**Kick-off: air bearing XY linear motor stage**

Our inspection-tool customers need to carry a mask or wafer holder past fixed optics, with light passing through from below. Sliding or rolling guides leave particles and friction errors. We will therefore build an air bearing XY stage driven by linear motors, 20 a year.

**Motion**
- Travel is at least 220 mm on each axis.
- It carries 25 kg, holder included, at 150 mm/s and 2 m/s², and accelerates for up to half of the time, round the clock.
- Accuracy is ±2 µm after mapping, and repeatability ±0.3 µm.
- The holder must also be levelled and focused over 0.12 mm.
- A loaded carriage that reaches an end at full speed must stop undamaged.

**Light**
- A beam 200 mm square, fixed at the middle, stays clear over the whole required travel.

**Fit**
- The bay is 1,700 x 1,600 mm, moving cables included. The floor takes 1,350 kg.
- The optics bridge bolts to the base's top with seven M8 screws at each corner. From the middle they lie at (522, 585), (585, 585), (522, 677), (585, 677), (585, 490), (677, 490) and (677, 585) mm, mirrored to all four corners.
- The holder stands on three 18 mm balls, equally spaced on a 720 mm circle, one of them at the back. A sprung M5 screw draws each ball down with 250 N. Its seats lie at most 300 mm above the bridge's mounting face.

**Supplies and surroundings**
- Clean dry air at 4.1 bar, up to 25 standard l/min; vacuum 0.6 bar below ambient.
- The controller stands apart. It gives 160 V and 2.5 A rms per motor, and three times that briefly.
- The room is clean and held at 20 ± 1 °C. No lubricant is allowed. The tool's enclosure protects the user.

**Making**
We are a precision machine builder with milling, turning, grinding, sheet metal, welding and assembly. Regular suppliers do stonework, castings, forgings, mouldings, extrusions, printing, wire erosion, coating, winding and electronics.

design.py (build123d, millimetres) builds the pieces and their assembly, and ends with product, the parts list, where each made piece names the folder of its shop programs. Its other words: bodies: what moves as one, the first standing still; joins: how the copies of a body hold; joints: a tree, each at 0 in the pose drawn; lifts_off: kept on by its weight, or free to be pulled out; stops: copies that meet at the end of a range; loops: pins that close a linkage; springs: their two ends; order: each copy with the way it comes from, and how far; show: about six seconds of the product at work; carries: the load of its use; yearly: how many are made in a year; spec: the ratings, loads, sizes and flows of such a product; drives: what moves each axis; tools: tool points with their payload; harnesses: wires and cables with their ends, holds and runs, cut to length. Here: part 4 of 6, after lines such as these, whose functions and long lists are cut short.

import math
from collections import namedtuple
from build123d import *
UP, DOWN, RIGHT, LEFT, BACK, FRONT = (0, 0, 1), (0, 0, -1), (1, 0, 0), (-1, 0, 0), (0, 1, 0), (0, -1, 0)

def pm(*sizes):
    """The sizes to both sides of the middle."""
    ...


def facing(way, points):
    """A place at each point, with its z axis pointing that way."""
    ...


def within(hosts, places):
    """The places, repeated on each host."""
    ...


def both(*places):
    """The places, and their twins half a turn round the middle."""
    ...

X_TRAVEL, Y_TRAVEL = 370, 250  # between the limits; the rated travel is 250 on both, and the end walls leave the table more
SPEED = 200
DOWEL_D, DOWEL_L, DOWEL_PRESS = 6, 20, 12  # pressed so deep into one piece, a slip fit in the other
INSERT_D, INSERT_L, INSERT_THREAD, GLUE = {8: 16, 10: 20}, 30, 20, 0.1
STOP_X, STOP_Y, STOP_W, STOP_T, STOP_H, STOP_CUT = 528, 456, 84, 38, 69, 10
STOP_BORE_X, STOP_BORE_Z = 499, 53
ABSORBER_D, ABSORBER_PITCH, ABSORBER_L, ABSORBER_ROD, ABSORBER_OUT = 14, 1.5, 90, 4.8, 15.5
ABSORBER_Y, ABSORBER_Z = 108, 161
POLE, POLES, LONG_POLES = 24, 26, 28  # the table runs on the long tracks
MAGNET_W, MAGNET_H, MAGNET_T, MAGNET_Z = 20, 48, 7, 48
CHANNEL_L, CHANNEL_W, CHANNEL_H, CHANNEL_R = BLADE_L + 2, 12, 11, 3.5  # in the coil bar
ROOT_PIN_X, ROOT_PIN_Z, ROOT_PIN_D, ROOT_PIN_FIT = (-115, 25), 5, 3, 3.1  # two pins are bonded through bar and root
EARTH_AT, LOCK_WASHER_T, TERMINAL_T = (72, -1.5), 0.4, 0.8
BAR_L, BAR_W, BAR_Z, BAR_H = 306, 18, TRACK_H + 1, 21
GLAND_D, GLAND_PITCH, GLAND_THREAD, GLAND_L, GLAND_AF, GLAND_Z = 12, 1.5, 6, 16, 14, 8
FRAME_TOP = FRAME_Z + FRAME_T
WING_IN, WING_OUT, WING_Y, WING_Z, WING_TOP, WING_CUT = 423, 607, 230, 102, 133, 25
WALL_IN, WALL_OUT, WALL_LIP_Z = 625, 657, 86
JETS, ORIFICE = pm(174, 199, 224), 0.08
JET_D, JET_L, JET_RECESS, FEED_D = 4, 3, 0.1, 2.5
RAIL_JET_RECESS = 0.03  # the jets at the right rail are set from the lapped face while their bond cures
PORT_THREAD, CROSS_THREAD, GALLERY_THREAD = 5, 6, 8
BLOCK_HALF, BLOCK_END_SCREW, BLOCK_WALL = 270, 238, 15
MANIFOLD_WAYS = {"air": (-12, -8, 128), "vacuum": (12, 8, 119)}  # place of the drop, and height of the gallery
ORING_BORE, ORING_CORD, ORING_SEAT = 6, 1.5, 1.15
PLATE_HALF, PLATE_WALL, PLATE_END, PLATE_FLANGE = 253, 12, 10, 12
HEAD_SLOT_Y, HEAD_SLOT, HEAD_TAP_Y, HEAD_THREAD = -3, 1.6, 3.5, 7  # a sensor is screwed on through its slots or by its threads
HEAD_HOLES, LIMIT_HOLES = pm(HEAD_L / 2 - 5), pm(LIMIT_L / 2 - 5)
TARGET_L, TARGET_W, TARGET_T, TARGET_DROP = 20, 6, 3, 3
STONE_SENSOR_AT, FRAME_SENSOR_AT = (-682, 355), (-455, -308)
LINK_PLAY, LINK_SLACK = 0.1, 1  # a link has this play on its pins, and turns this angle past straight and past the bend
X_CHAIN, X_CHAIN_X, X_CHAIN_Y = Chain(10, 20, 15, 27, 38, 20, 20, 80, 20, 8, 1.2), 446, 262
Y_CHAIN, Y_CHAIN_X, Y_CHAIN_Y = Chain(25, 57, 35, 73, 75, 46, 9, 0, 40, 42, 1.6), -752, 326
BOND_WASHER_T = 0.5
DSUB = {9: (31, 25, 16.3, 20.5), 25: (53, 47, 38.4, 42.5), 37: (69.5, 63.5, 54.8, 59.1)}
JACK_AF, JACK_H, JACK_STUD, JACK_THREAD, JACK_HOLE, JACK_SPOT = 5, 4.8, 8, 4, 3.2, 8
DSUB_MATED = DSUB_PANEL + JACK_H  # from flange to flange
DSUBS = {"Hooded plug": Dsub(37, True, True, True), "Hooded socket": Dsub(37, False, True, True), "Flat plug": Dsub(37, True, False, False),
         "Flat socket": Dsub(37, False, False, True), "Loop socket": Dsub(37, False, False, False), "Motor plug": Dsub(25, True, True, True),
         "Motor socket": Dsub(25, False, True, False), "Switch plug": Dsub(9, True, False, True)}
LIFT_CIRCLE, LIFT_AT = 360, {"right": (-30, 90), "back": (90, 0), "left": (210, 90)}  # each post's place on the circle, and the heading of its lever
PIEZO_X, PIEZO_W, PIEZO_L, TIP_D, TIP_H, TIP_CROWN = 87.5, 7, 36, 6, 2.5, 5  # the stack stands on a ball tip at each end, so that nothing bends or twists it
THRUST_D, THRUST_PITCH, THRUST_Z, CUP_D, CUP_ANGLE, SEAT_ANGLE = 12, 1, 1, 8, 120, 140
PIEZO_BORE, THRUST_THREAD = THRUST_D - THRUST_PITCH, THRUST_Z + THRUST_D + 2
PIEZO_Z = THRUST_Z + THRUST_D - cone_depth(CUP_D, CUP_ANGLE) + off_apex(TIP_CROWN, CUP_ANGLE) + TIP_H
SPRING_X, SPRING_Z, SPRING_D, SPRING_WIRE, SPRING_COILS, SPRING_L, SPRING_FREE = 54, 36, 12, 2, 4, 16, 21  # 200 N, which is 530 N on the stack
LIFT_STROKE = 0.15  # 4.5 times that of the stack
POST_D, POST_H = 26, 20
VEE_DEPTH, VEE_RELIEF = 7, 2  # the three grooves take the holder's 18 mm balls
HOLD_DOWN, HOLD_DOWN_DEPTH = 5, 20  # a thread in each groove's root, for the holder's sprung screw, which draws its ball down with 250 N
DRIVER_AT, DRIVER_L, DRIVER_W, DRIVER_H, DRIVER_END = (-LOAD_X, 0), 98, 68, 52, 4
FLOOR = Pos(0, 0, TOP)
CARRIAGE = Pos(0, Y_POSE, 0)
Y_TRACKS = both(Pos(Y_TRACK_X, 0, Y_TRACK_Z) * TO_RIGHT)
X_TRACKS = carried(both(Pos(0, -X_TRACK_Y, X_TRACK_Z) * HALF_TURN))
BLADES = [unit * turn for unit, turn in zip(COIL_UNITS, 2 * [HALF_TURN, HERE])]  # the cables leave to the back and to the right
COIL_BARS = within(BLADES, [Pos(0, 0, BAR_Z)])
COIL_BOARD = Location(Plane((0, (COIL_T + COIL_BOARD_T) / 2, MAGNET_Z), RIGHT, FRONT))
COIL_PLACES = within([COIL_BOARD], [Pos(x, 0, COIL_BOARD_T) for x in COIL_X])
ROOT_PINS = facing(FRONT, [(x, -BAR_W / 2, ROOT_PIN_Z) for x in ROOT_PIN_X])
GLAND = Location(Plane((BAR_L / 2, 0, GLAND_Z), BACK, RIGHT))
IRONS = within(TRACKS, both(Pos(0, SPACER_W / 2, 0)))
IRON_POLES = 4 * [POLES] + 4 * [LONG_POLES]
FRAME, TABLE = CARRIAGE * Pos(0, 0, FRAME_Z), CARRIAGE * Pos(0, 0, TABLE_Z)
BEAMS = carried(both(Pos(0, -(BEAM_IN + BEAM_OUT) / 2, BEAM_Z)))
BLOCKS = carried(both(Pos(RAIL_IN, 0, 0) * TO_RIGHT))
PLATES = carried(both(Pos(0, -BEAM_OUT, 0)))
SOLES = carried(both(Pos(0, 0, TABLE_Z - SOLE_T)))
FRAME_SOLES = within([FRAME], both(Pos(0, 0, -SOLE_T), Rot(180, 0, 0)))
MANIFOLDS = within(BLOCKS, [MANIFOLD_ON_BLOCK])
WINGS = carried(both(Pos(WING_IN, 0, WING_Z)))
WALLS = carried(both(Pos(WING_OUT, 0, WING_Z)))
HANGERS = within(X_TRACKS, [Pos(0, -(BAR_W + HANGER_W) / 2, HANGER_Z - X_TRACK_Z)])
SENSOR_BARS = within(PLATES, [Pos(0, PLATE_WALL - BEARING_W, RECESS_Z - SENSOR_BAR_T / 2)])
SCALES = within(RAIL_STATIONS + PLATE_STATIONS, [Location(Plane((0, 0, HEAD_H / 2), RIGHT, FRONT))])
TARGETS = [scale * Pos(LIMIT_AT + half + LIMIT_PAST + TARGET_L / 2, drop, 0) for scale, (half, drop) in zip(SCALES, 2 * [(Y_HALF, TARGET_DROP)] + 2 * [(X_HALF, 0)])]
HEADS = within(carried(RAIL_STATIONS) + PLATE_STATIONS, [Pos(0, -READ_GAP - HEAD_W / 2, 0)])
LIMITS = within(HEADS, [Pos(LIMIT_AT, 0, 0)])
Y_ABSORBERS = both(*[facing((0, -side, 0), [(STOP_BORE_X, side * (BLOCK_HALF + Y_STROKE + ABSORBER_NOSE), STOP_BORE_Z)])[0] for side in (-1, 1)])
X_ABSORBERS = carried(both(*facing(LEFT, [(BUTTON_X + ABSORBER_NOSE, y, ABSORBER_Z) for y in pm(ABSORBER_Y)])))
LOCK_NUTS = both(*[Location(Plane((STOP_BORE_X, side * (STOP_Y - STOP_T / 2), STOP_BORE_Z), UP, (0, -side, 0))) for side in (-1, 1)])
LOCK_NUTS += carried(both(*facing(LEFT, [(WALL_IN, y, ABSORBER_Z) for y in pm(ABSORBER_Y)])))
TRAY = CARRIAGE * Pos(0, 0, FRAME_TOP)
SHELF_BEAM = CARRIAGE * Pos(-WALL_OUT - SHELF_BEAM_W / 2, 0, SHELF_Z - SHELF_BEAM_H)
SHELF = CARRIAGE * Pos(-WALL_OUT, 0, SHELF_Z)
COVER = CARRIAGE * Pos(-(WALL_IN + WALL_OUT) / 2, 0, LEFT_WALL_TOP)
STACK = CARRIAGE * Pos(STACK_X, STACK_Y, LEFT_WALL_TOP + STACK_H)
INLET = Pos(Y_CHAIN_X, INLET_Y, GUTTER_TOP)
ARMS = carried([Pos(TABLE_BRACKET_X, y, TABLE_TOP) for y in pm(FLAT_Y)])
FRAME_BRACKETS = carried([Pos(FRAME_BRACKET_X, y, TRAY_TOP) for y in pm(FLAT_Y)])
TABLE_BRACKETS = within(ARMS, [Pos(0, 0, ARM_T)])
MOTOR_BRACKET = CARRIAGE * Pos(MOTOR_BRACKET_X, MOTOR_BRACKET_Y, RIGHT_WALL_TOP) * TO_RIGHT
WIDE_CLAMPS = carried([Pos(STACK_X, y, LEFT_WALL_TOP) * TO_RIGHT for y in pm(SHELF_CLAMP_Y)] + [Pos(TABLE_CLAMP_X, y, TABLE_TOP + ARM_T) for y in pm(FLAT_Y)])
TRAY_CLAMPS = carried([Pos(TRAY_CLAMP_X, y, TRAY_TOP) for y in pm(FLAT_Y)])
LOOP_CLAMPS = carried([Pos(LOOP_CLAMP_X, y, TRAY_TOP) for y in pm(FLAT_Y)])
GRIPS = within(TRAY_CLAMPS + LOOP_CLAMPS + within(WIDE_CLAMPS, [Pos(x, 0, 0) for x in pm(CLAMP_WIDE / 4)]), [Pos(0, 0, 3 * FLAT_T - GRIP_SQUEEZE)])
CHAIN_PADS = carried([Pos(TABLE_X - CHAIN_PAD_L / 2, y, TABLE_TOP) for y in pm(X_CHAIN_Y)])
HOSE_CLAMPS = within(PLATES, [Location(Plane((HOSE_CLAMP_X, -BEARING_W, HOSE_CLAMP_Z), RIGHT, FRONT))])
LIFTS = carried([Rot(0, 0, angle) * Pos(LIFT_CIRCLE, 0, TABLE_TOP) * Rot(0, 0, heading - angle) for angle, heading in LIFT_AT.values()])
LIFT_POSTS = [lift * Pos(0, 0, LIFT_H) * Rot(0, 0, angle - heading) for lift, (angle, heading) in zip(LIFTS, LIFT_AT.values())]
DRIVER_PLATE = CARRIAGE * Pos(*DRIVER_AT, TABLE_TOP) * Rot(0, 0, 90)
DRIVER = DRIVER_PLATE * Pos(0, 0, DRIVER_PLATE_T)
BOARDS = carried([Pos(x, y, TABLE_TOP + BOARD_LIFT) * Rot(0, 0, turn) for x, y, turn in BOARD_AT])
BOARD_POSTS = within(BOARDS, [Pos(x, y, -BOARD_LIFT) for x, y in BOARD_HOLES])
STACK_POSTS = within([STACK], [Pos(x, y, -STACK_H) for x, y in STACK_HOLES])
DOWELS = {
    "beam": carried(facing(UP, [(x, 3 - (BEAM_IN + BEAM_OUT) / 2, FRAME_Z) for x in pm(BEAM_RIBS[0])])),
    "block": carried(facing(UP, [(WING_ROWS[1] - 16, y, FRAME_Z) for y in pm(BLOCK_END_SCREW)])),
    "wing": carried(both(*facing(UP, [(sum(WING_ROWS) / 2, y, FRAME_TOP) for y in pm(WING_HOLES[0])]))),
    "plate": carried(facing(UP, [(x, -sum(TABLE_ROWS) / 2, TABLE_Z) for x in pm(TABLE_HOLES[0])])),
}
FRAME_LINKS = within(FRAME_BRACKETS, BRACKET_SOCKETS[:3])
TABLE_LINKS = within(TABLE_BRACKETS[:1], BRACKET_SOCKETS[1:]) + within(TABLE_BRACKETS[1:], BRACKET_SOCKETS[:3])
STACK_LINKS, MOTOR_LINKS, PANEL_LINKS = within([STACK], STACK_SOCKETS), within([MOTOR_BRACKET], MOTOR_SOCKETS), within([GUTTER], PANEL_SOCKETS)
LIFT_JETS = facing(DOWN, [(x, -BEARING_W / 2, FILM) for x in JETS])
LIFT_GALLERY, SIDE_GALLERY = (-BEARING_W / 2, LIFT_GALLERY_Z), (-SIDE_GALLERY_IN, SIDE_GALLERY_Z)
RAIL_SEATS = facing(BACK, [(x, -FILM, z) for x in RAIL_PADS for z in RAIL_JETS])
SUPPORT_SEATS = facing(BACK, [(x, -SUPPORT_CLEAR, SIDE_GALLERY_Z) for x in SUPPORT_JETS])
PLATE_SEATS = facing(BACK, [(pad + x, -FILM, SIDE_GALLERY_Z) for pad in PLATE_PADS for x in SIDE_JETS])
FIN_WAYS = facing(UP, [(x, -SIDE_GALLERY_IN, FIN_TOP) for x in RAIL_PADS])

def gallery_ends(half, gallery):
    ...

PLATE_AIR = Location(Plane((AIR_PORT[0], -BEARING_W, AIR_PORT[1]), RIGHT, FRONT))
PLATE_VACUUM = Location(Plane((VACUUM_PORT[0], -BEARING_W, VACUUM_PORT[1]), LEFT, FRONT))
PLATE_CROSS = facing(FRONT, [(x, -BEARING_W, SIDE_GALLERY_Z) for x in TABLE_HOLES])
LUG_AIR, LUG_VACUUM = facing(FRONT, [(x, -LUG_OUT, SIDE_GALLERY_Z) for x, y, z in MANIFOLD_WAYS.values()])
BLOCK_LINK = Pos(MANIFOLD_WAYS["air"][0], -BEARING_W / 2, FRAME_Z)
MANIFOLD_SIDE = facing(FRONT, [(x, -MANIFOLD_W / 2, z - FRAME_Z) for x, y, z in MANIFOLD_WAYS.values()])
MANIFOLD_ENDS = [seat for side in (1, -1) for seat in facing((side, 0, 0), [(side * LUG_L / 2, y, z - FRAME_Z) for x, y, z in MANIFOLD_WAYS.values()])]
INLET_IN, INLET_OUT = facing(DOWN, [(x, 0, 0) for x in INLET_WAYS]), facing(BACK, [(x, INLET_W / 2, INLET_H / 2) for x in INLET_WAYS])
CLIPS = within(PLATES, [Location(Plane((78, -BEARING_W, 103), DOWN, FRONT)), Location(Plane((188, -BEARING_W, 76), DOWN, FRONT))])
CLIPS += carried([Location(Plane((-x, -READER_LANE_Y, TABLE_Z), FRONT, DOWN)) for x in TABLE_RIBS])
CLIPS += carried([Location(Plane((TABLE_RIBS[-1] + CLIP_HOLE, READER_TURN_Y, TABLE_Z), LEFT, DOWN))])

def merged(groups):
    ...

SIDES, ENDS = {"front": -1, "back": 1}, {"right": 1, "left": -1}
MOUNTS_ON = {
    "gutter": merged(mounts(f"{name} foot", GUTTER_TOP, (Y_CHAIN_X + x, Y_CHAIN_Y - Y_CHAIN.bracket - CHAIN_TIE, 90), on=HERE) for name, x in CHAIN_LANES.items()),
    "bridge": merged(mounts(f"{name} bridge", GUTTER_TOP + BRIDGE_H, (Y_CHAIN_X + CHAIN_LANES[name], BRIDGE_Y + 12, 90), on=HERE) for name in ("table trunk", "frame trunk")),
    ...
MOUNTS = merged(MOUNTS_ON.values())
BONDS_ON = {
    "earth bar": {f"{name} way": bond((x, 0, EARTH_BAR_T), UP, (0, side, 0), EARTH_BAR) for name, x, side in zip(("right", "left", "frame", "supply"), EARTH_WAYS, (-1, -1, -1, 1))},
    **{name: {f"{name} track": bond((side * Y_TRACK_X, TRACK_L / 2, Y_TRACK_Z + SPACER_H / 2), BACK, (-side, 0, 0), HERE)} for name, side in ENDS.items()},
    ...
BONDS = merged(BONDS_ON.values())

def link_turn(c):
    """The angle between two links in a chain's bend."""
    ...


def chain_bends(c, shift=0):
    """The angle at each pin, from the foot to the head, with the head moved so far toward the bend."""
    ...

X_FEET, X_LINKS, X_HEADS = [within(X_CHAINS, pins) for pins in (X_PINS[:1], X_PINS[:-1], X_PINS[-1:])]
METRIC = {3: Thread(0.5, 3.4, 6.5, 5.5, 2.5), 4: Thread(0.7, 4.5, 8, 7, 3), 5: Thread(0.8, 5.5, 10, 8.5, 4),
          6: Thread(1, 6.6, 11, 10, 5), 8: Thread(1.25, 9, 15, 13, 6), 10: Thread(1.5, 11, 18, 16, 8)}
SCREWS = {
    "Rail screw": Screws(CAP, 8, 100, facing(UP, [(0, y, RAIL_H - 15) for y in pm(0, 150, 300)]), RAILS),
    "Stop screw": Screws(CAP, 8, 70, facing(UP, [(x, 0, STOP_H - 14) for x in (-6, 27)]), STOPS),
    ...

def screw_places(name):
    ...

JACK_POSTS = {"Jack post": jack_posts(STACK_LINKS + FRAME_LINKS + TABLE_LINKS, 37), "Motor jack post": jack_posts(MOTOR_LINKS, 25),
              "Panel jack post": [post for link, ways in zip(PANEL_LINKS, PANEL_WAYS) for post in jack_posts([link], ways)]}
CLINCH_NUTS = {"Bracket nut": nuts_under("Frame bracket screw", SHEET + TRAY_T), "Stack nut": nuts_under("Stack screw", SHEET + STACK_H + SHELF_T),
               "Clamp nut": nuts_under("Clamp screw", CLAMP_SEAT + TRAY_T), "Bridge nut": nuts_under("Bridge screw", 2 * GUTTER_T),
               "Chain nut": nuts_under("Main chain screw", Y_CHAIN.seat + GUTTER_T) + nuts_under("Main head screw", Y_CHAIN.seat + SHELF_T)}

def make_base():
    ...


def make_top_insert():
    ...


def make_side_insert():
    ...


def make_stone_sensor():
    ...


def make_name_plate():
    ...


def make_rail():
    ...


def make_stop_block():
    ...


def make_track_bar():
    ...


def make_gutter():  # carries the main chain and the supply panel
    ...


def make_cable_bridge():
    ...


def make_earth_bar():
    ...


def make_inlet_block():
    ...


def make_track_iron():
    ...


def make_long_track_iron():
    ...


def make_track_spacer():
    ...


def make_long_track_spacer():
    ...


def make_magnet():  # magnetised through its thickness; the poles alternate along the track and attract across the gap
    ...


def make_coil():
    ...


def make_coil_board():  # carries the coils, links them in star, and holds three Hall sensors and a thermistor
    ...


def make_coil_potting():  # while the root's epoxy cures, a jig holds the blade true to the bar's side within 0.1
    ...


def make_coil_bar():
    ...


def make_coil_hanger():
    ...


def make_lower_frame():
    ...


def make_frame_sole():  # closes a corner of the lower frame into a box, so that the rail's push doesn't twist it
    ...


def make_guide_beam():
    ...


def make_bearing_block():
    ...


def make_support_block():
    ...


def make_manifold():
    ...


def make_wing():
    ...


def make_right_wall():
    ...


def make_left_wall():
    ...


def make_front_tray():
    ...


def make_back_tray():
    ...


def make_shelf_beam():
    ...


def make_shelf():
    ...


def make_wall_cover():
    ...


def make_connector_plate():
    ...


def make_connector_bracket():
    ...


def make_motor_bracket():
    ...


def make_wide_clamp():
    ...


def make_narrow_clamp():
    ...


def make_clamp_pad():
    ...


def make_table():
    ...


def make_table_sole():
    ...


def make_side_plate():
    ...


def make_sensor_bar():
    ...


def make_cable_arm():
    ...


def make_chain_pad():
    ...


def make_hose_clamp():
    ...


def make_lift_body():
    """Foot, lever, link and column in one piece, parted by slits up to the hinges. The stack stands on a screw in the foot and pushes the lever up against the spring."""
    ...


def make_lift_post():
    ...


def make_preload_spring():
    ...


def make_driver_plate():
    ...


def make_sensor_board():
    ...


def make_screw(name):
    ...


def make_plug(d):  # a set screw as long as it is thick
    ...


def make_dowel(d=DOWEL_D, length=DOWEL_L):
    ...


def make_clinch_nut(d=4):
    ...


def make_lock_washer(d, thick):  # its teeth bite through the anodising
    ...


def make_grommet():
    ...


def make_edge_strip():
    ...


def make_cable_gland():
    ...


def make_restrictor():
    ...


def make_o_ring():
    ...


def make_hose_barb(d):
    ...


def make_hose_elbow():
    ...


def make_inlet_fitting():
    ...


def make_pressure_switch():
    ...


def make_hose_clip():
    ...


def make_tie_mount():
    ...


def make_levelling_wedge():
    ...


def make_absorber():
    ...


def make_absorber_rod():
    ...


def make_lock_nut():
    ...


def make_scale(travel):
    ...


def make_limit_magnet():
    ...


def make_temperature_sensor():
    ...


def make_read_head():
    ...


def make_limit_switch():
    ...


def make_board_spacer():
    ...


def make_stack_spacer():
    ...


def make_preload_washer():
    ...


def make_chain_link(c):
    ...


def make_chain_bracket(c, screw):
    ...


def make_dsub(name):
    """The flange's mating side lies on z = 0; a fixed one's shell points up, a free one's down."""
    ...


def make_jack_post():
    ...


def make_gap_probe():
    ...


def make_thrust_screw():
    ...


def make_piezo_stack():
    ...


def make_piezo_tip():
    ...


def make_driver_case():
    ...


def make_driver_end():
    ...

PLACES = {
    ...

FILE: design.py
    "Track spacer": Y_TRACKS,
    "Long track spacer": X_TRACKS,
    "Track iron": IRONS[:4],
    "Long track iron": IRONS[4:],
    "Magnet": [iron * Pos((k - (poles - 1) / 2) * POLE, 0, MAGNET_Z) for iron, poles in zip(IRONS, IRON_POLES) for k in range(poles)],
    "Coil bar": COIL_BARS,
    "Coil board": within(BLADES, [COIL_BOARD]),
    "Coil": within(BLADES, COIL_PLACES),
    "Coil potting": BLADES,
    "Root pin": within(within(COIL_BARS, ROOT_PINS), [Pos(0, 0, -BAR_W)]),
    "Cable gland": within(COIL_BARS, [GLAND]),
    "Earth lock washer": within(COIL_BARS, facing(DOWN, [(*EARTH_AT, CHANNEL_H)])),
    "Coil hanger": HANGERS,
    "Absorber": Y_ABSORBERS + X_ABSORBERS,
    "Absorber rod": Y_ABSORBERS + X_ABSORBERS,
    "Lock nut": LOCK_NUTS,
    "Encoder scale": SCALES[:2],
    "Long encoder scale": SCALES[2:],
    "Limit magnet": within(TARGETS, [Pos(0, 0, -TARGET_T)]),
    "Read head": HEADS,
    "Limit switch": LIMITS,
    "Stone sensor": [Pos(*STONE_SENSOR_AT, 0)],
    "Temperature sensor": [CARRIAGE * Pos(*FRAME_SENSOR_AT, FRAME_TOP)],
    "Lower frame": [FRAME],
    "Frame sole": FRAME_SOLES,
    "Guide beam": BEAMS,
    "Bearing block": BLOCKS[:1],
    "Support block": BLOCKS[1:],
    "Manifold": MANIFOLDS,
    "O-ring": within(MANIFOLDS, [Pos(x, y, ORING_SEAT / 2) for x, y, z in MANIFOLD_WAYS.values()]),
    "Restrictor": within(within(BLOCKS + PLATES, LIFT_JETS), [Pos(0, 0, -JET_RECESS)]),
    "Guide restrictor": [*within(within(BLOCKS[:1], RAIL_SEATS), [Pos(0, 0, -RAIL_JET_RECESS)]),
                         *within(within(BLOCKS[1:], SUPPORT_SEATS) + within(PLATES, PLATE_SEATS), [Pos(0, 0, -JET_RECESS)])],
    "Fin plug": within(BLOCKS[:1], FIN_WAYS),
    "Block plug": within(BLOCKS, [BLOCK_LINK]),
    "Gallery plug": within(BLOCKS, gallery_ends(BLOCK_HALF, LIFT_GALLERY)) + within(PLATES, gallery_ends(PLATE_HALF, LIFT_GALLERY)),
    "Guide plug": within(BLOCKS, gallery_ends(BLOCK_HALF, SIDE_GALLERY)) + within(PLATES, gallery_ends(PLATE_HALF, SIDE_GALLERY)),
    "Manifold plug": within(MANIFOLDS, MANIFOLD_SIDE) + within(MANIFOLDS[1:], MANIFOLD_ENDS[:2]),
    "Plate plug": within(PLATES, PLATE_CROSS),
    "Hose barb": within([INLET], INLET_OUT) + within(MANIFOLDS[:1], MANIFOLD_ENDS) + within(MANIFOLDS[1:], MANIFOLD_ENDS[2:]),
    "Block barb": within(BLOCKS, [LUG_AIR, LUG_VACUUM]),
    "Hose elbow": within(PLATES, [PLATE_AIR, PLATE_VACUUM]),
    "Wing": WINGS,
    "Right wall": WALLS[:1],
    "Left wall": WALLS[1:],
    "Front tray": [TRAY],
    "Back tray": [TRAY],
    "Shelf beam": [SHELF_BEAM],
    "Shelf": [SHELF],
    "Wall cover": [COVER],
    "Stack spacer": STACK_POSTS,
    "Connector plate": [STACK],
    "Connector bracket": FRAME_BRACKETS + TABLE_BRACKETS,
    "Motor bracket": [MOTOR_BRACKET],
    "Hooded plug": PANEL_LINKS[:6] + TABLE_LINKS,
    "Hooded socket": STACK_LINKS,
    "Flat plug": within(STACK_LINKS + FRAME_LINKS, [Pos(0, 0, DSUB_MATED)]),
    "Flat socket": FRAME_LINKS,
    "Loop socket": within(TABLE_LINKS, [Pos(0, 0, DSUB_MATED)]),
    "Motor plug": PANEL_LINKS[6:-1] + MOTOR_LINKS,
    "Motor socket": within(MOTOR_LINKS, [Pos(0, 0, DSUB_MATED)]),
    "Switch plug": PANEL_LINKS[-1:],
    "Tray clamp": TRAY_CLAMPS,
    "Loop clamp": LOOP_CLAMPS,
    "Wide clamp": WIDE_CLAMPS,
    "Clamp pad": GRIPS,
    "Hose chain foot": X_FEET,
    "Hose chain link": X_LINKS,
    "Hose chain head": X_HEADS,
    "Table": [TABLE],
    "Table sole": SOLES,
    "Side plate": PLATES,
    "Sensor bar": SENSOR_BARS,
    "Cable arm": ARMS,
    "Chain pad": CHAIN_PADS,

    "Hose clamp": HOSE_CLAMPS,
    "Hose clip": CLIPS,
    "Tie mount": list(MOUNTS.values()),
    "Driver plate": [DRIVER_PLATE],
    "Driver case": [DRIVER],
    "Driver end": within([DRIVER], both(Pos((DRIVER_L + DRIVER_END) / 2, 0, 0))),
    "Lift body": LIFTS,
    "Lift post": LIFT_POSTS,
    "Piezo stack": within(LIFTS, [Pos(PIEZO_X, 0, PIEZO_Z)]),
    "Piezo tip": within(LIFTS, [Pos(PIEZO_X, 0, PIEZO_Z + PIEZO_L)]),
    "Thrust screw": within(LIFTS, facing(DOWN, [(PIEZO_X, 0, THRUST_Z)])),
    "Preload spring": within(LIFTS, [Pos(SPRING_X, 0, SPRING_Z)]),
    "Preload washer": within(LIFTS, [Pos(SPRING_X, 0, SPRING_Z + SPRING_L)]),
    "Gap probe": LIFTS,
    "Board spacer": BOARD_POSTS,
    "Sensor board": BOARDS,
    **{f"{joint.title()} dowel": within(places, [Pos(0, 0, -DOWEL_PRESS)]) for joint, places in DOWELS.items()},
    **JACK_POSTS,
    **CLINCH_NUTS,
    **{name: screw_places(name) for name in SCREWS},
}


def placed(name, piece=None):
    piece = piece or make_screw(name)
    return [FLOOR * place * piece for place in PLACES[name]]


if __name__ == "__main__":
    assembly = Compound(children=[
        *placed("Levelling wedge", make_levelling_wedge()),  # Levelling wedge
        *placed("Base", make_base()),  # Base
        *placed("Top insert", make_top_insert()),  # Top insert
        *placed("Side insert", make_side_insert()),  # Side insert
        *placed("Name plate", make_name_plate()),  # Name plate
        *placed("Rail", make_rail()),  # Rail
        *placed("Stop block", make_stop_block()),  # Stop block
        *placed("Track bar", make_track_bar()),  # Track bar
        *placed("Gutter", make_gutter()),  # Gutter
        *placed("Cable bridge", make_cable_bridge()),  # Cable bridge
        *placed("Earth bar", make_earth_bar()),  # Earth bar
        *placed("Edge strip", make_edge_strip()),  # Edge strip
        *placed("Grommet", make_grommet()),  # Grommet
        *placed("Inlet block", make_inlet_block()),  # Inlet block
        *placed("Inlet fitting", make_inlet_fitting()),  # Inlet fitting
        *placed("Pressure switch", make_pressure_switch()),  # Pressure switch
        *placed("Main chain foot", make_chain_bracket(Y_CHAIN, "Main chain screw")),  # Main chain foot
        *placed("Main chain link", make_chain_link(Y_CHAIN)),  # Main chain link
        *placed("Main chain head", make_chain_bracket(Y_CHAIN, "Main head screw")),  # Main chain head
        *placed("Track spacer", make_track_spacer()),  # Track spacer
        *placed("Track iron", make_track_iron()),  # Track iron
        *placed("Long track spacer", make_long_track_spacer()),  # Long track spacer
        *placed("Long track iron", make_long_track_iron()),  # Long track iron
        *placed("Magnet", make_magnet()),  # Magnet
        *placed("Coil bar", make_coil_bar()),  # Coil bar
        *placed("Coil board", make_coil_board()),  # Coil board
        *placed("Coil", make_coil()),  # Coil
        *placed("Coil potting", make_coil_potting()),  # Coil potting
        *placed("Root pin", make_dowel(ROOT_PIN_D, BAR_W)),  # Root pin
        *placed("Cable gland", make_cable_gland()),  # Cable gland
        *placed("Earth lock washer", make_lock_washer(3, LOCK_WASHER_T)),  # Earth lock washer
        *placed("Bonding washer", make_lock_washer(4, BOND_WASHER_T)),  # Bonding washer
        *placed("Coil hanger", make_coil_hanger()),  # Coil hanger
        *placed("Absorber", make_absorber()),  # Absorber
        *placed("Absorber rod", make_absorber_rod()),  # Absorber rod
        *placed("Lock nut", make_lock_nut()),  # Lock nut
        *placed("Encoder scale", make_scale(Y_TRAVEL)),  # Encoder scale
        *placed("Long encoder scale", make_scale(X_TRAVEL)),  # Long encoder scale
        *placed("Limit magnet", make_limit_magnet()),  # Limit magnet
        *placed("Read head", make_read_head()),  # Read head
        *placed("Limit switch", make_limit_switch()),  # Limit switch
        *placed("Stone sensor", make_stone_sensor()),  # Stone sensor
        *placed("Temperature sensor", make_temperature_sensor()),  # Temperature sensor
        *placed("Lower frame", make_lower_frame()),  # Lower frame
        *placed("Frame sole", make_frame_sole()),  # Frame sole
        *placed("Guide beam", make_guide_beam()),  # Guide beam
        *placed("Bearing block", make_bearing_block()),  # Bearing block
        *placed("Support block", make_support_block()),  # Support block
        *placed("Manifold", make_manifold()),  # Manifold
        *placed("O-ring", make_o_ring()),  # O-ring
        *placed("Restrictor", make_restrictor()),  # Restrictor
        *placed("Guide restrictor", make_restrictor()),  # Guide restrictor
        *placed("Block plug", make_plug(CROSS_THREAD)),  # Block plug
        *placed("Fin plug", make_plug(PORT_THREAD)),  # Fin plug
        *placed("Gallery plug", make_plug(GALLERY_THREAD)),  # Gallery plug
        *placed("Guide plug", make_plug(GALLERY_THREAD)),  # Guide plug
        *placed("Manifold plug", make_plug(PORT_THREAD)),  # Manifold plug
        *placed("Plate plug", make_plug(CROSS_THREAD)),  # Plate plug
        *placed("Hose barb", make_hose_barb(PORT_THREAD)),  # Hose barb
        *placed("Block barb", make_hose_barb(GALLERY_THREAD)),  # Block barb
        *placed("Hose elbow", make_hose_elbow()),  # Hose elbow
        *placed("Wing", make_wing()),  # Wing
        *placed("Right wall", make_right_wall()),  # Right wall
        *placed("Left wall", make_left_wall()),  # Left wall
        *placed("Front tray", make_front_tray()),  # Front tray
        *placed("Back tray", make_back_tray()),  # Back tray
        *placed("Shelf beam", make_shelf_beam()),  # Shelf beam
        *placed("Shelf", make_shelf()),  # Shelf
        *placed("Wall cover", make_wall_cover()),  # Wall cover
        *placed("Stack spacer", make_stack_spacer()),  # Stack spacer
        *placed("Connector plate", make_connector_plate()),  # Connector plate
        *placed("Connector bracket", make_connector_bracket()),  # Connector bracket
        *placed("Motor bracket", make_motor_bracket()),  # Motor bracket
        *placed("Hooded plug", make_dsub("Hooded plug")),  # Hooded plug
        *placed("Hooded socket", make_dsub("Hooded socket")),  # Hooded socket
        *placed("Flat plug", make_dsub("Flat plug")),  # Flat plug
        *placed("Flat socket", make_dsub("Flat socket")),  # Flat socket
        *placed("Loop socket", make_dsub("Loop socket")),  # Loop socket
        *placed("Motor plug", make_dsub("Motor plug")),  # Motor plug
        *placed("Motor socket", make_dsub("Motor socket")),  # Motor socket
        *placed("Switch plug", make_dsub("Switch plug")),  # Switch plug
        *placed("Jack post", make_jack_post()),  # Jack post
        *placed("Motor jack post", make_jack_post()),  # Motor jack post
        *placed("Panel jack post", make_jack_post()),  # Panel jack post
        *placed("Tray clamp", make_narrow_clamp()),  # Tray clamp
        *placed("Loop clamp", make_narrow_clamp()),  # Loop clamp
        *placed("Wide clamp", make_wide_clamp()),  # Wide clamp
        *placed("Clamp pad", make_clamp_pad()),  # Clamp pad
        *placed("Hose chain foot", make_chain_bracket(X_CHAIN, "Chain screw")),  # Hose chain foot
        *placed("Hose chain link", make_chain_link(X_CHAIN)),  # Hose chain link
        *placed("Hose chain head", make_chain_bracket(X_CHAIN, "Chain head screw")),  # Hose chain head
        *placed("Table", make_table()),  # Table
        *placed("Table sole", make_table_sole()),  # Table sole
        *placed("Side plate", make_side_plate()),  # Side plate
        *placed("Sensor bar", make_sensor_bar()),  # Sensor bar
        *placed("Cable arm", make_cable_arm()),  # Cable arm
        *placed("Chain pad", make_chain_pad()),  # Chain pad
        *placed("Hose clamp", make_hose_clamp()),  # Hose clamp
        *placed("Hose clip", make_hose_clip()),  # Hose clip
        *placed("Tie mount", make_tie_mount()),  # Tie mount
        *placed("Driver plate", make_driver_plate()),  # Driver plate
        *placed("Driver case", make_driver_case()),  # Driver case
        *placed("Driver end", make_driver_end()),  # Driver end
        *placed("Lift body", make_lift_body()),  # Lift body
        *placed("Lift post", make_lift_post()),  # Lift post
        *placed("Piezo stack", make_piezo_stack()),  # Piezo stack
        *placed("Piezo tip", make_piezo_tip()),  # Piezo tip
        *placed("Thrust screw", make_thrust_screw()),  # Thrust screw
        *placed("Preload spring", make_preload_spring()),  # Preload spring
        *placed("Preload washer", make_preload_washer()),  # Preload washer
        *placed("Gap probe", make_gap_probe()),  # Gap probe
        *placed("Board spacer", make_board_spacer()),  # Board spacer
        *placed("Sensor board", make_sensor_board()),  # Sensor board
        *placed("Beam dowel", make_dowel()),  # Beam dowel
        *placed("Block dowel", make_dowel()),  # Block dowel
        *placed("Wing dowel", make_dowel()),  # Wing dowel
        *placed("Plate dowel", make_dowel()),  # Plate dowel
        *placed("Bracket nut", make_clinch_nut()),  # Bracket nut
        *placed("Bridge nut", make_clinch_nut()),  # Bridge nut
        *placed("Stack nut", make_clinch_nut()),  # Stack nut
        *placed("Clamp nut", make_clinch_nut()),  # Clamp nut
        *placed("Chain nut", make_clinch_nut(6)),  # Chain nut
        *placed("Rail screw"),  # Rail screw
        *placed("Stop screw"),  # Stop screw
        *placed("Track bar screw"),  # Track bar screw
        *placed("Iron screw"),  # Iron screw
        *placed("Track screw"),  # Track screw
        *placed("Beam screw"),  # Beam screw
        *placed("Block screw"),  # Block screw
        *placed("Short wing screw"),  # Short wing screw
        *placed("Long wing screw"),  # Long wing screw
        *placed("Wall screw"),  # Wall screw
        *placed("Coil screw"),  # Coil screw
        *placed("Table coil screw"),  # Table coil screw
        *placed("Earth screw"),  # Earth screw
        *placed("Bonding screw"),  # Bonding screw
        *placed("Hanger screw"),  # Hanger screw
        *placed("Manifold screw"),  # Manifold screw
        *placed("Table screw"),  # Table screw
        *placed("Sensor bar screw"),  # Sensor bar screw
        *placed("Head screw"),  # Head screw
        *placed("Limit screw"),  # Limit screw
        *placed("Wing sensor screw"),  # Wing sensor screw
        *placed("Tray screw"),  # Tray screw
        *placed("Shelf beam screw"),  # Shelf beam screw
        *placed("Shelf screw"),  # Shelf screw
        *placed("Cover screw"),  # Cover screw
        *placed("Stack screw"),  # Stack screw
        *placed("Frame bracket screw"),  # Frame bracket screw
        *placed("Table bracket screw"),  # Table bracket screw
        *placed("Motor bracket screw"),  # Motor bracket screw
        *placed("Clamp screw"),  # Clamp screw
        *placed("Loop clamp screw"),  # Loop clamp screw
        *placed("Hose clamp screw"),  # Hose clamp screw
        *placed("Clip screw"),  # Clip screw
        *placed("Mount screw"),  # Mount screw
        *placed("Chain screw"),  # Chain screw
        *placed("Chain head screw"),  # Chain head screw
        *placed("Chain pad screw"),  # Chain pad screw
        *placed("Main chain screw"),  # Main chain screw
        *placed("Main head screw"),  # Main head screw
        *placed("Gutter screw"),  # Gutter screw
        *placed("Inlet screw"),  # Inlet screw
        *placed("Bridge screw"),  # Bridge screw
        *placed("Lift screw"),  # Lift screw
        *placed("Preload screw"),  # Preload screw
        *placed("Probe screw"),  # Probe screw
        *placed("Driver plate screw"),  # Driver plate screw
        *placed("Driver screw"),  # Driver screw
        *placed("Board screw"),  # Board screw
    ])


def copies(name, *numbers):
    """The names of a piece's copies: all, or those with these numbers."""
    return [f"{name}-{k}" for k in numbers or range(1, len(PLACES[name]) + 1)]


def share(name, k, of):
    """The kth of so many equal shares of a piece's copies, from 0."""
    size = len(PLACES[name]) // of
    return copies(name)[k * size:(k + 1) * size]


def first_only(name, k):
    """The copies of a piece that only the first of two hosts has."""
    return [] if k else every(name)


def every(*names):
    return [copy for name in names for copy in copies(name)]


def place_of(copy):
    name, number = copy.rsplit("-", 1)
    return FLOOR * PLACES[name][int(number) - 1]


def point(copy, x=0, y=0, z=0):
    """A point of a copy, in the product's frame."""
    return [round(v, 2) for v in (place_of(copy) * Pos(x, y, z)).position]


def way(copy, direction=UP):
    """A direction of a copy, in the product's frame."""
    return [round(v, 3) + 0 for v in (place_of(copy) * Pos(direction)).position - place_of(copy).position]


def put(names, direction=UP, travel=120):
    """Steps that bring copies in, each from that direction of its own."""
    ways = {}
    for copy in names:
        ways.setdefault(tuple(way(copy, direction)), []).append(copy)
    return [{"put": group, "from": list(side), "travel": travel} for side, group in ways.items()]


def unit(name, steps, side=UP, travel=250):
    """Steps that build a group aside and then bring it in."""
    return [{"group": name, "steps": steps}, {"put": ["@" + name], "from": list(side), "travel": travel}]


def joined(name, hosts, how):
    """Joins of a piece's copies, in equal shares, to their hosts."""
    return [[copy, host, how] for k, host in enumerate(hosts) for copy in share(name, k, len(hosts))]


BACK_IRONS = every("Track iron", "Long track iron")
MAGNET_IRONS = dict(zip(every("Magnet"), [iron for iron, poles in zip(BACK_IRONS, IRON_POLES) for _ in range(poles)]))


def track_steps(k):
    """Each iron gets its magnets on the bench; a jig then lowers it on the spacer against their pull."""
    halves = [step for iron in BACK_IRONS[2 * k:2 * k + 2] for step in unit(f"magnets on {iron.lower()}", [
        *put([iron]), *put([magnet for magnet, host in MAGNET_IRONS.items() if host == iron], FRONT, 30)], way(iron, BACK), 120)]
    return [*put(every("Track spacer", "Long track spacer")[k:k + 1]), *halves, *put(share("Iron screw", k, 4))]


def coil_steps(k):
    blade = [*put(share("Coil board", k, 4)), *put(share("Coil", k, 4)), {"put": share("Coil potting", k, 4), "in_place": "poured"}]
    return [*put(share("Coil bar", k, 4)), *put(share("Cable gland", k, 4) + share("Earth lock washer", k, 4), travel=30), *put(share("Earth screw", k, 4), travel=30),
            *unit(f"blade {k + 1}", blade, DOWN, 80), *put(share("Root pin", k, 4), travel=30)]


def reader_steps(k):
    screws = share("Wing sensor screw", k, 2) if k < 2 else share("Head screw", k - 2, 2) + share("Limit screw", k - 2, 2)
    return [*put(share("Read head", k, 4) + share("Limit switch", k, 4)), *put(screws)]


def guide_parts(k):
    return share("Guide restrictor", k, 4) + share("Guide plug", k, 4)


def lift_steps(k):
    """The thrust screw is run up until the stack sits in both its seats, and only then is the spring drawn tight."""
    groups = ((["Lift body"], UP), (["Piezo stack", "Piezo tip"], DOWN), (["Thrust screw"], DOWN), (["Preload spring", "Lift post"], UP),
              (["Preload washer"], UP), (["Preload screw"], UP))
    return [{"put": [f"{name}-{k + 1}" for name in names], "from": list(side), "travel": 120} for names, side in groups]


def absorber_steps(numbers):
    return [step for n in numbers for step in put(copies("Absorber", n) + copies("Absorber rod", n))]


PADDED = every("Tray clamp", "Loop clamp") + sorted(2 * every("Wide clamp"))


def clamp_steps(clamps):
    return [step for clamp in clamps for step in unit(f"padded {clamp.lower()}", [
        *put([clamp]), *put([pad for pad, host in zip(every("Clamp pad"), PADDED) if host == clamp], DOWN, 20)], travel=120)]


def mounted(piece, *hosts):
    """The tie mounts on those hosts, or their screws."""
    return copies(piece, *[list(MOUNTS).index(name) + 1 for host in hosts for name in MOUNTS_ON[host]])


def mount_steps(host):
    return [*put(mounted("Tie mount", host), travel=30), *put(mounted("Mount screw", host), travel=30)]


def bonded(piece, *hosts):
    """The washers or the screws of the earth points on those hosts."""
    return copies(piece, *[list(BONDS).index(name) + 1 for host in hosts for name in BONDS_ON[host]])


def bond_steps(host):
    return [*put(bonded("Bonding washer", host), travel=20), *put(bonded("Bonding screw", host), travel=20)]


# The drag chains: size, kind and number, the bodies of foot and head, and the axis that rolls them
Drag = namedtuple("Drag", "size kind number fixed moving axis")
CHAINS = {"main": Drag(Y_CHAIN, "Main chain", 1, "base", "lower frame", "y axis"),
          **{name: Drag(X_CHAIN, "Hose chain", k + 1, "lower frame", "table", "x axis") for k, name in enumerate(SIDES)}}


def chain_end(chain, end):
    return f"{CHAINS[chain].kind} {end}-{CHAINS[chain].number}"


def chain_links(chain):
    """A chain's links from its foot on, by the names of their bodies."""
    c, kind, number = CHAINS[chain][:3]
    return {f"{chain} link {k}": f"{kind} link-{(number - 1) * c.links + k}" for k in range(1, c.links + 1)}


def chain_hinges(chain):
    c, links = CHAINS[chain].size, chain_links(chain)
    slacks = [0] + c.links * [LINK_SLACK]  # the first link lies on the sheet
    return [{"name": body, "type": "hinge", "on": before, "moves": body, "at": point(link), "axis": way(link, FRONT), "limp": True,
             "range": [round(-slack - bend, 2), round(link_turn(c) + LINK_SLACK - bend, 2)]}
            for before, (body, link), bend, slack in zip([CHAINS[chain].fixed, *links], links.items(), chain_bends(c), slacks)]


def last_pin(chain):
    head = chain_end(chain, "head")
    return {"between": [list(chain_links(chain))[-1], CHAINS[chain].moving], "at": point(head), "axis": way(head, FRONT)}


def chain_steps(chain):
    """The side plates of each link are sprung open over the pins of the next."""
    return [{"put": [copy], "in_place": "opened"} for copy in (*chain_links(chain).values(), chain_end(chain, "head"))]


def rolled(chain, shift):
    """How far a chain's links turn as it rolls; the second and the last find their own angles."""
    c = CHAINS[chain].size
    turns = [(body, round(after - before, 2)) for body, before, after in zip(chain_links(chain), chain_bends(c), chain_bends(c, shift))]
    return dict(turns[:1] + turns[2:-1])


def scan(*corners):
    """Straight moves at full speed from corner to corner, a link's length at a time."""
    moves = []
    for (x0, y0), (x1, y1) in zip(corners, corners[1:]):
        reach = max(abs(x1 - x0), abs(y1 - y0))
        count = math.ceil(reach / X_CHAIN.pitch)
        for k in range(1, count + 1):
            axes = {"x axis": round(x0 + (x1 - x0) * k / count), "y axis": round(y0 + (y1 - y0) * k / count)}
            moves.append({"move": axes | merged(rolled(chain, axes[drag.axis]) for chain, drag in CHAINS.items()), "seconds": round(reach / count / SPEED, 2), "steady": True})
    return moves


LEVERS = {f"{name} lift": number for number, name in enumerate(LIFT_AT, 1)}


def lift_slide(name, number):
    return {"name": name, "type": "slide", "on": "table", "moves": name, "at": point(f"Lift post-{number}"), "axis": list(UP), "range": [0, LIFT_STROKE], "flexes": f"Lift body-{number}"}


def focus(height):
    return {"move": dict.fromkeys(LEVERS, height), "seconds": 0.3}


def made(folder, material, finish, **more):
    return {"folder": folder, "material": material, "finish": finish, **more}


def bought(name, material, finish, grams, *threads, **more):
    return {"bought": name, "material": material, "finish": finish, "grams": grams, **({"threads": list(threads)} if threads else {}), **more}


def thread(male, d, z0, z1, x=0, pitch=None, y=0):
    return {"male": male, "d": d, "pitch": pitch or METRIC[d].pitch, "from": [x, y, z0], "to": [x, y, z1]}


def bore_thread(start, end, d=ABSORBER_D, pitch=ABSORBER_PITCH):
    return {"male": False, "d": d, "pitch": pitch, "from": start, "to": end}


def dsub(name, build, material, finish, grams):
    ways, pins, _, fixed = DSUBS[name]
    threads = [thread(not fixed, 3, 0, 1 - JACK_STUD if fixed else 0.5 - JACK_THREAD, x) for x in pm(DSUB[ways][1] / 2)]
    return bought(f"D-sub {ways} {'plug' if pins else 'socket'} {build}, with {'M3 nuts' if fixed else 'captive M3 screws'}", material, finish, grams, *threads)


def sensor_threads(holes):
    return [thread(False, 3, 0, HEAD_THREAD, x, y=HEAD_TAP_Y) for x in holes]


ALLOY, SHEET_ALLOY = "aluminium 6061-T6", "aluminium 5052-H32"
HARD_COAT, BLACK, BRIGHT, STONE, CHROMATE = "#8f8a80 hard anodised", "black anodised", "aluminium", "#4c4b4e granite", "#b9a47a zinc"
IRON_PLATING, LIFT_PLATING, GREY = "#8e8a83 nickel", "#b3ada2 nickel", "#6f6a62 anodised"
M5_STUD = thread(True, 5, 0, -4)
WALL_THREADS = [bore_thread(*[[x - WING_OUT, y, ABSORBER_Z - WING_Z] for x in (WALL_IN, WALL_OUT)]) for y in pm(ABSORBER_Y)]
ABSORBER = "industrial shock absorber M14 x 1.5, long body, nylon button, stroke 12.5, 20 N m"
DRIVER_UNIT = "three-channel piezo servo amplifier, 0 to 120 V out, with probe supply, M8 and SMA sockets, 15 V 6 W"
PIEZO = "multilayer piezo stack actuator 7 x 7 x 36 with ball tips and coaxial lead, 120 V DC, 38 micron, 1850 N"

PIECES = {
    "Base": made("base", "granite", STONE),
    "Top insert": made("top_insert", "stainless steel 303", "stainless steel", threads=[thread(False, 8, 0, -INSERT_THREAD)]),
    "Side insert": made("side_insert", "stainless steel 303", "stainless steel", threads=[thread(False, 10, 0, -INSERT_THREAD)]),
    "Name plate": made("name_plate", SHEET_ALLOY, BLACK),
    "Rail": made("rail", "granite", STONE),
    "Stop block": made("stop_block", ALLOY, BLACK, threads=[bore_thread(*[[STOP_BORE_X - STOP_X, y, STOP_BORE_Z] for y in pm(STOP_T / 2)])]),
    "Track bar": made("track_bar", ALLOY, BRIGHT),
    "Gutter": made("gutter", SHEET_ALLOY, BLACK),
    "Cable bridge": made("cable_bridge", SHEET_ALLOY, BLACK),
    "Earth bar": made("earth_bar", "copper ETP", "nickel"),
    "Inlet block": made("inlet_block", ALLOY, BLACK),
    "Track spacer": made("track_spacer", ALLOY, GREY),
    "Track iron": made("track_iron", "mild steel S235", IRON_PLATING),
    "Long track spacer": made("long_track_spacer", ALLOY, GREY),
    "Long track iron": made("long_track_iron", "mild steel S235", IRON_PLATING),
    "Coil bar": made("coil_bar", ALLOY, BLACK, threads=[bore_thread(*[[BAR_L / 2 - depth, 0, GLAND_Z] for depth in (0, GLAND_THREAD)], GLAND_D, GLAND_PITCH)]),
    "Coil board": made("coil_board", "FR4", "green"),
    "Coil": made("coil", "copper winding", "copper"),
    "Coil potting": made("coil_potting", "cast epoxy", "black plastic"),
    "Coil hanger": made("coil_hanger", ALLOY, BLACK),
    "Lower frame": made("lower_frame", ALLOY, HARD_COAT),
    "Frame sole": made("frame_sole", ALLOY, GREY),
    "Guide beam": made("guide_beam", ALLOY, HARD_COAT),
    "Bearing block": made("bearing_block", ALLOY, HARD_COAT),
    "Support block": made("support_block", ALLOY, HARD_COAT),
    "Manifold": made("manifold", ALLOY, BLACK),
    "Wing": made("wing", ALLOY, HARD_COAT),
    "Right wall": made("right_wall", ALLOY, BLACK, threads=WALL_THREADS),
    "Left wall": made("left_wall", ALLOY, BLACK, threads=WALL_THREADS),
    "Front tray": made("front_tray", ALLOY, BLACK),
    "Back tray": made("back_tray", ALLOY, BLACK),
    "Shelf beam": made("shelf_beam", ALLOY, BLACK),
    "Shelf": made("shelf", ALLOY, BLACK),
    "Wall cover": made("wall_cover", SHEET_ALLOY, BRIGHT),
    "Connector plate": made("connector_plate", ALLOY, BRIGHT),
    "Connector bracket": made("connector_bracket", ALLOY, BRIGHT),
    "Motor bracket": made("motor_bracket", SHEET_ALLOY, BRIGHT),
    "Tray clamp": made("narrow_clamp", ALLOY, BRIGHT),
    "Loop clamp": made("narrow_clamp", ALLOY, BLACK),
    "Wide clamp": made("wide_clamp", ALLOY, BRIGHT),
    "Clamp pad": made("clamp_pad", "rubber EPDM", "black rubber"),
    "Table": made("table", ALLOY, HARD_COAT),
    "Table sole": made("table_sole", ALLOY, GREY),
    "Side plate": made("side_plate", ALLOY, HARD_COAT),
    "Sensor bar": made("sensor_bar", ALLOY, BLACK),
    "Cable arm": made("cable_arm", SHEET_ALLOY, BLACK),
    "Chain pad": made("chain_pad", ALLOY, BLACK),
    "Hose clamp": made("hose_clamp", ALLOY, BLACK),
    "Driver plate": made("driver_plate", SHEET_ALLOY, BRIGHT),
    "Lift body": made("lift_body", "aluminium 7075-T6", LIFT_PLATING, threads=[thread(False, THRUST_D, 0, THRUST_THREAD, PIEZO_X, THRUST_PITCH)]),
    "Lift post": made("lift_post", "stainless steel 420", "stainless steel", threads=[thread(False, HOLD_DOWN, POST_H - VEE_DEPTH - VEE_RELIEF / 2, POST_H - HOLD_DOWN_DEPTH)]),
    "Preload spring": made("preload_spring", "spring steel", "steel"),
    "Sensor board": made("sensor_board", "FR4", "green"),
    "Levelling wedge": bought("levelling wedge 115 x 80 x 40, 1200 kg", "cast iron", "grey paint", 2024),
    "Magnet": bought("NdFeB N48H block magnet 48 x 20 x 7, epoxy coated", "magnet NdFeB", "black paint", 50.4),
    "Absorber": bought(ABSORBER, "steel", "blackened steel", 75, thread(True, ABSORBER_D, -3, 6 - ABSORBER_L, pitch=ABSORBER_PITCH)),
    "Absorber rod": bought(ABSORBER, "hardened steel", "white plastic", 6),
    "Lock nut": {"bought": "ISO4035 M14x1.5", "finish": "blackened steel"},
    "Encoder scale": bought("self-adhesive steel tape scale 300 x 6, 20 micron period, with index", "steel", "gold", 3),
    "Long encoder scale": bought("self-adhesive steel tape scale 420 x 6, 20 micron period, with index", "steel", "gold", 4),
    "Read head": bought("optical linear encoder read head, 1 Vpp, 5 V 0.6 W, with lead", "zinc", "black plastic", 20, *sensor_threads(HEAD_HOLES)),
    "Limit switch": bought("Hall effect limit sensor, normally closed, 5 V 0.05 W, with lead", "pbt", "black plastic", 8, *sensor_threads(LIMIT_HOLES)),
    "Limit magnet": bought(f"NdFeB N42 block magnet {TARGET_L} x {TARGET_W} x {TARGET_T}, nickel plated", "magnet NdFeB", "nickel", 2.7),
    "Stone sensor": bought("temperature sensor in a sleeve 5.8 x 25, 10 kohm NTC thermistor, with lead", "brass", "nickel", 4),
    "Temperature sensor": bought("surface temperature sensor 12 x 5 x 4, 10 kohm NTC thermistor, with lead", "brass", "nickel", 2),
    "Cable gland": bought("brass cable gland M12 x 1.5, cable 3 to 7 mm", "brass", "nickel", 16, thread(True, GLAND_D, 0, -GLAND_THREAD, pitch=GLAND_PITCH)),
    "Earth lock washer": bought("serrated lock washer DIN 6798 A 3.2", "stainless steel", "stainless steel", 0.06),
    "Bonding washer": bought("serrated lock washer DIN 6798 A 4.3", "stainless steel", "stainless steel", 0.14),
    "Edge strip": bought("U-section grommet strip for 3 sheet, 225 long", "rubber EPDM", "black rubber", 2),
    "Grommet": bought("open grommet, bore 10, for a 14 hole in 3 sheet", "rubber EPDM", "black rubber", 1),
    **{f"{joint.title()} dowel": {"bought": f"ISO2338 {DOWEL_D}x{DOWEL_L}", "finish": "stainless steel"} for joint in DOWELS},
    "Root pin": {"bought": f"ISO2338 {ROOT_PIN_D}x{BAR_W}", "finish": "stainless steel"},
    **{name: {"bought": "CLINCH M6" if name == "Chain nut" else "CLINCH M4"} for name in CLINCH_NUTS},
    **dict.fromkeys(("Restrictor", "Guide restrictor"), bought(f"sapphire orifice restrictor {ORIFICE} in a brass body 4 x 3", "brass", "brass", 0.3)),
    "O-ring": {"bought": "ORING 6x1.5", "material": "rubber FKM"},
    "Block plug": {"bought": "ISO4026 M6x6"},
    "Fin plug": {"bought": "ISO4026 M5x5"},
    "Gallery plug": {"bought": "ISO4026 M8x8"},
    "Guide plug": {"bought": "ISO4026 M8x8"},
    "Manifold plug": {"bought": "ISO4026 M5x5"},
    "Plate plug": {"bought": "ISO4026 M6x6", "finish": "stainless steel"},
    "Hose barb": bought("straight hose barb M5 with sealing ring, 4 mm bore hose", "brass", "nickel", 2.5, M5_STUD),
    "Block barb": bought("straight hose barb M8 with sealing ring, 4 mm bore hose", "brass", "nickel", 6.5, thread(True, GALLERY_THREAD, 0, 1 - GALLERY_THREAD)),
    "Hose elbow": bought("adjustable elbow hose barb M5 with sealing ring, 4 mm bore hose", "brass", "brass", 18, M5_STUD),
    "Inlet fitting": bought("push-in pneumatic fitting M5, 6 mm tube, straight, 10 bar", "brass", "nickel", 11, M5_STUD),
    "Pressure switch": bought("adjustable pressure switch M5, -1 to 6 bar, 24 V 0.1 A, with lead", "brass", "nickel", 35, M5_STUD),
    "Hose clip": bought("moulded loop clip for a 6 mm hose, M4", "pa6", "black plastic", 0.65),
    "Tie mount": bought("screw-on cable tie saddle 16 x 10, M3", "pa6", "black plastic", 0.6),
    "Hose chain link": bought("drag chain link 10 x 20 inside, R 38, pitch 20", "pa6 glass filled", "black plastic", 4),
    "Hose chain foot": bought("drag chain end bracket with bores, 10 x 20 inside", "pa6 glass filled", "black plastic", 4),
    "Hose chain head": bought("drag chain end bracket with pins, 10 x 20 inside", "pa6 glass filled", "black plastic", 4),
    "Main chain link": bought("drag chain link 25 x 57 inside, R 75, pitch 46, snap-open", "pa6 glass filled", "black plastic", 47),
    "Main chain foot": bought("drag chain end bracket with bores, 25 x 57 inside", "pa6 glass filled", "black plastic", 38),
    "Main chain head": bought("drag chain end bracket with pins, 25 x 57 inside", "pa6 glass filled", "black plastic", 38),
    "Hooded plug": dsub("Hooded plug", "in a die-cast hood", "zinc", CHROMATE, 70),
    "Hooded socket": dsub("Hooded socket", "in a die-cast hood", "zinc", CHROMATE, 70),
    "Flat plug": dsub("Flat plug", "with crimp contacts and a screen clamp for flat cable", "pbt", "nickel", 18),
    "Flat socket": dsub("Flat socket", "with crimp contacts and a screen clamp for flat cable", "pbt", "grey plastic", 18),
    "Loop socket": dsub("Loop socket", "with crimp contacts and a screen clamp for flat cable", "pbt", "nickel", 18),
    "Motor plug": dsub("Motor plug", "in a die-cast hood", "zinc", CHROMATE, 55),
    "Motor socket": dsub("Motor socket", "in a die-cast hood", "zinc", CHROMATE, 55),
    "Switch plug": dsub("Switch plug", "for crimp contacts", "pbt", "nickel", 7),
    **dict.fromkeys(JACK_POSTS, bought(f"D-sub female screwlock M3, hexagon {JACK_AF} x {JACK_H}, stud {JACK_STUD}", "brass", "nickel", 1.1,
                                       thread(True, 3, 0, -JACK_STUD), thread(False, 3, JACK_H, JACK_H - JACK_THREAD))),
    "Stack spacer": bought("tubular spacer 4.3 x 8 x 30", "aluminium", BRIGHT, 2.9),
    "Board spacer": bought("tubular spacer 3.3 x 6 x 8", "aluminium", BRIGHT, 0.4),
    "Gap probe": bought("flat inductive gap probe 22 x 16 x 10, range 1 mm, 15 V 0.3 W, output 0 to 5 V, with lead", "pbt", "black plastic", 8),
    "Piezo stack": bought(PIEZO, "ceramic PZT", "green paint", 14),
    "Piezo tip": bought(PIEZO, "hardened steel", "stainless steel", 0.45),
    "Thrust screw": bought("hardened set screw with cup point, fine thread M12 x 1 x 12", "hardened steel", "stainless steel", 8.5, thread(True, THRUST_D, 0, -THRUST_D, pitch=THRUST_PITCH)),
    "Preload washer": {"bought": "ISO7089 M6", "finish": "stainless steel"},
    "Driver case": bought(DRIVER_UNIT, "aluminium", BLACK, 190, *[thread(False, 4, 0, 7, x) for x in pm(35)]),
    "Driver end": bought(DRIVER_UNIT, "aluminium", BRIGHT, 25),
    **{name: {"bought": f"{screws.kind} M{screws.d}x{screws.length}", "finish": "blackened steel" if name in ("Table coil screw", "Iron screw", "Wall screw") else "stainless steel"} for name, screws in SCREWS.items()},
}

ON_BOTH = ("Coil bar", "Coil board", "Coil", "Coil potting", "Root pin", "Cable gland", "Earth lock washer", "Earth screw", "Read head", "Limit switch", "Restrictor",
           "Guide restrictor", "Gallery plug", "Guide plug", "Connector bracket", "Wide clamp")
CLAMP_PARTS = ("Clamp pad", "Clamp screw", "Clamp nut")
ON_FRAME = [
    *every("Lower frame", "Guide beam", "Long track iron", "Bearing block", "Support block", "Manifold", "O-ring", "Block plug", "Block barb", "Manifold plug", "Wing", "Right wall", "Left wall", "Front tray", "Back tray",
           "Shelf beam", "Shelf", "Wall cover", "Stack spacer", "Connector plate", "Motor bracket", "Hooded socket", "Flat plug", "Flat socket", "Motor socket", "Tray clamp", "Loop clamp", "Hose chain foot", "Main chain head",
           "Beam screw", "Block screw", "Short wing screw", "Long wing screw", "Wall screw", "Coil screw", "Manifold screw", "Tray screw", "Shelf beam screw", "Shelf screw",
           "Cover screw", "Stack screw", "Frame bracket screw", "Motor bracket screw", "Loop clamp screw", "Chain screw", "Motor jack post", "Wing sensor screw",
           "Beam dowel", "Block dowel", "Wing dowel", "Bracket nut", "Stack nut", "Edge strip", "Main head screw", "Long track spacer", "Long encoder scale", "Frame sole", "Fin plug"),
    *[copy for name in ON_BOTH for copy in share(name, 0, 2)],
    *[copy for name in ("Iron screw", "Track screw", "Absorber", "Absorber rod", "Lock nut", "Limit magnet", "Chain nut") for copy in share(name, 1, 2)],
    *copies("Magnet")[4 * POLES:], *bonded("Bonding screw", "frame", "frame underside", *SIDES), *bonded("Bonding washer", "frame", "frame underside", *SIDES),
    *[copy for name in CLAMP_PARTS for copy in copies(name)[:8]],
    *copies("Hose barb")[2:], *copies("Jack post")[:24], *copies("Motor plug")[4:], *every("Temperature sensor"),
    *[copy for name in ("Tie mount", "Mount screw") for copy in mounted(name, "shelf", "shelf beam", "frame", "frame underside", "back beam", "tray end", "right wall", "left wall")],
]
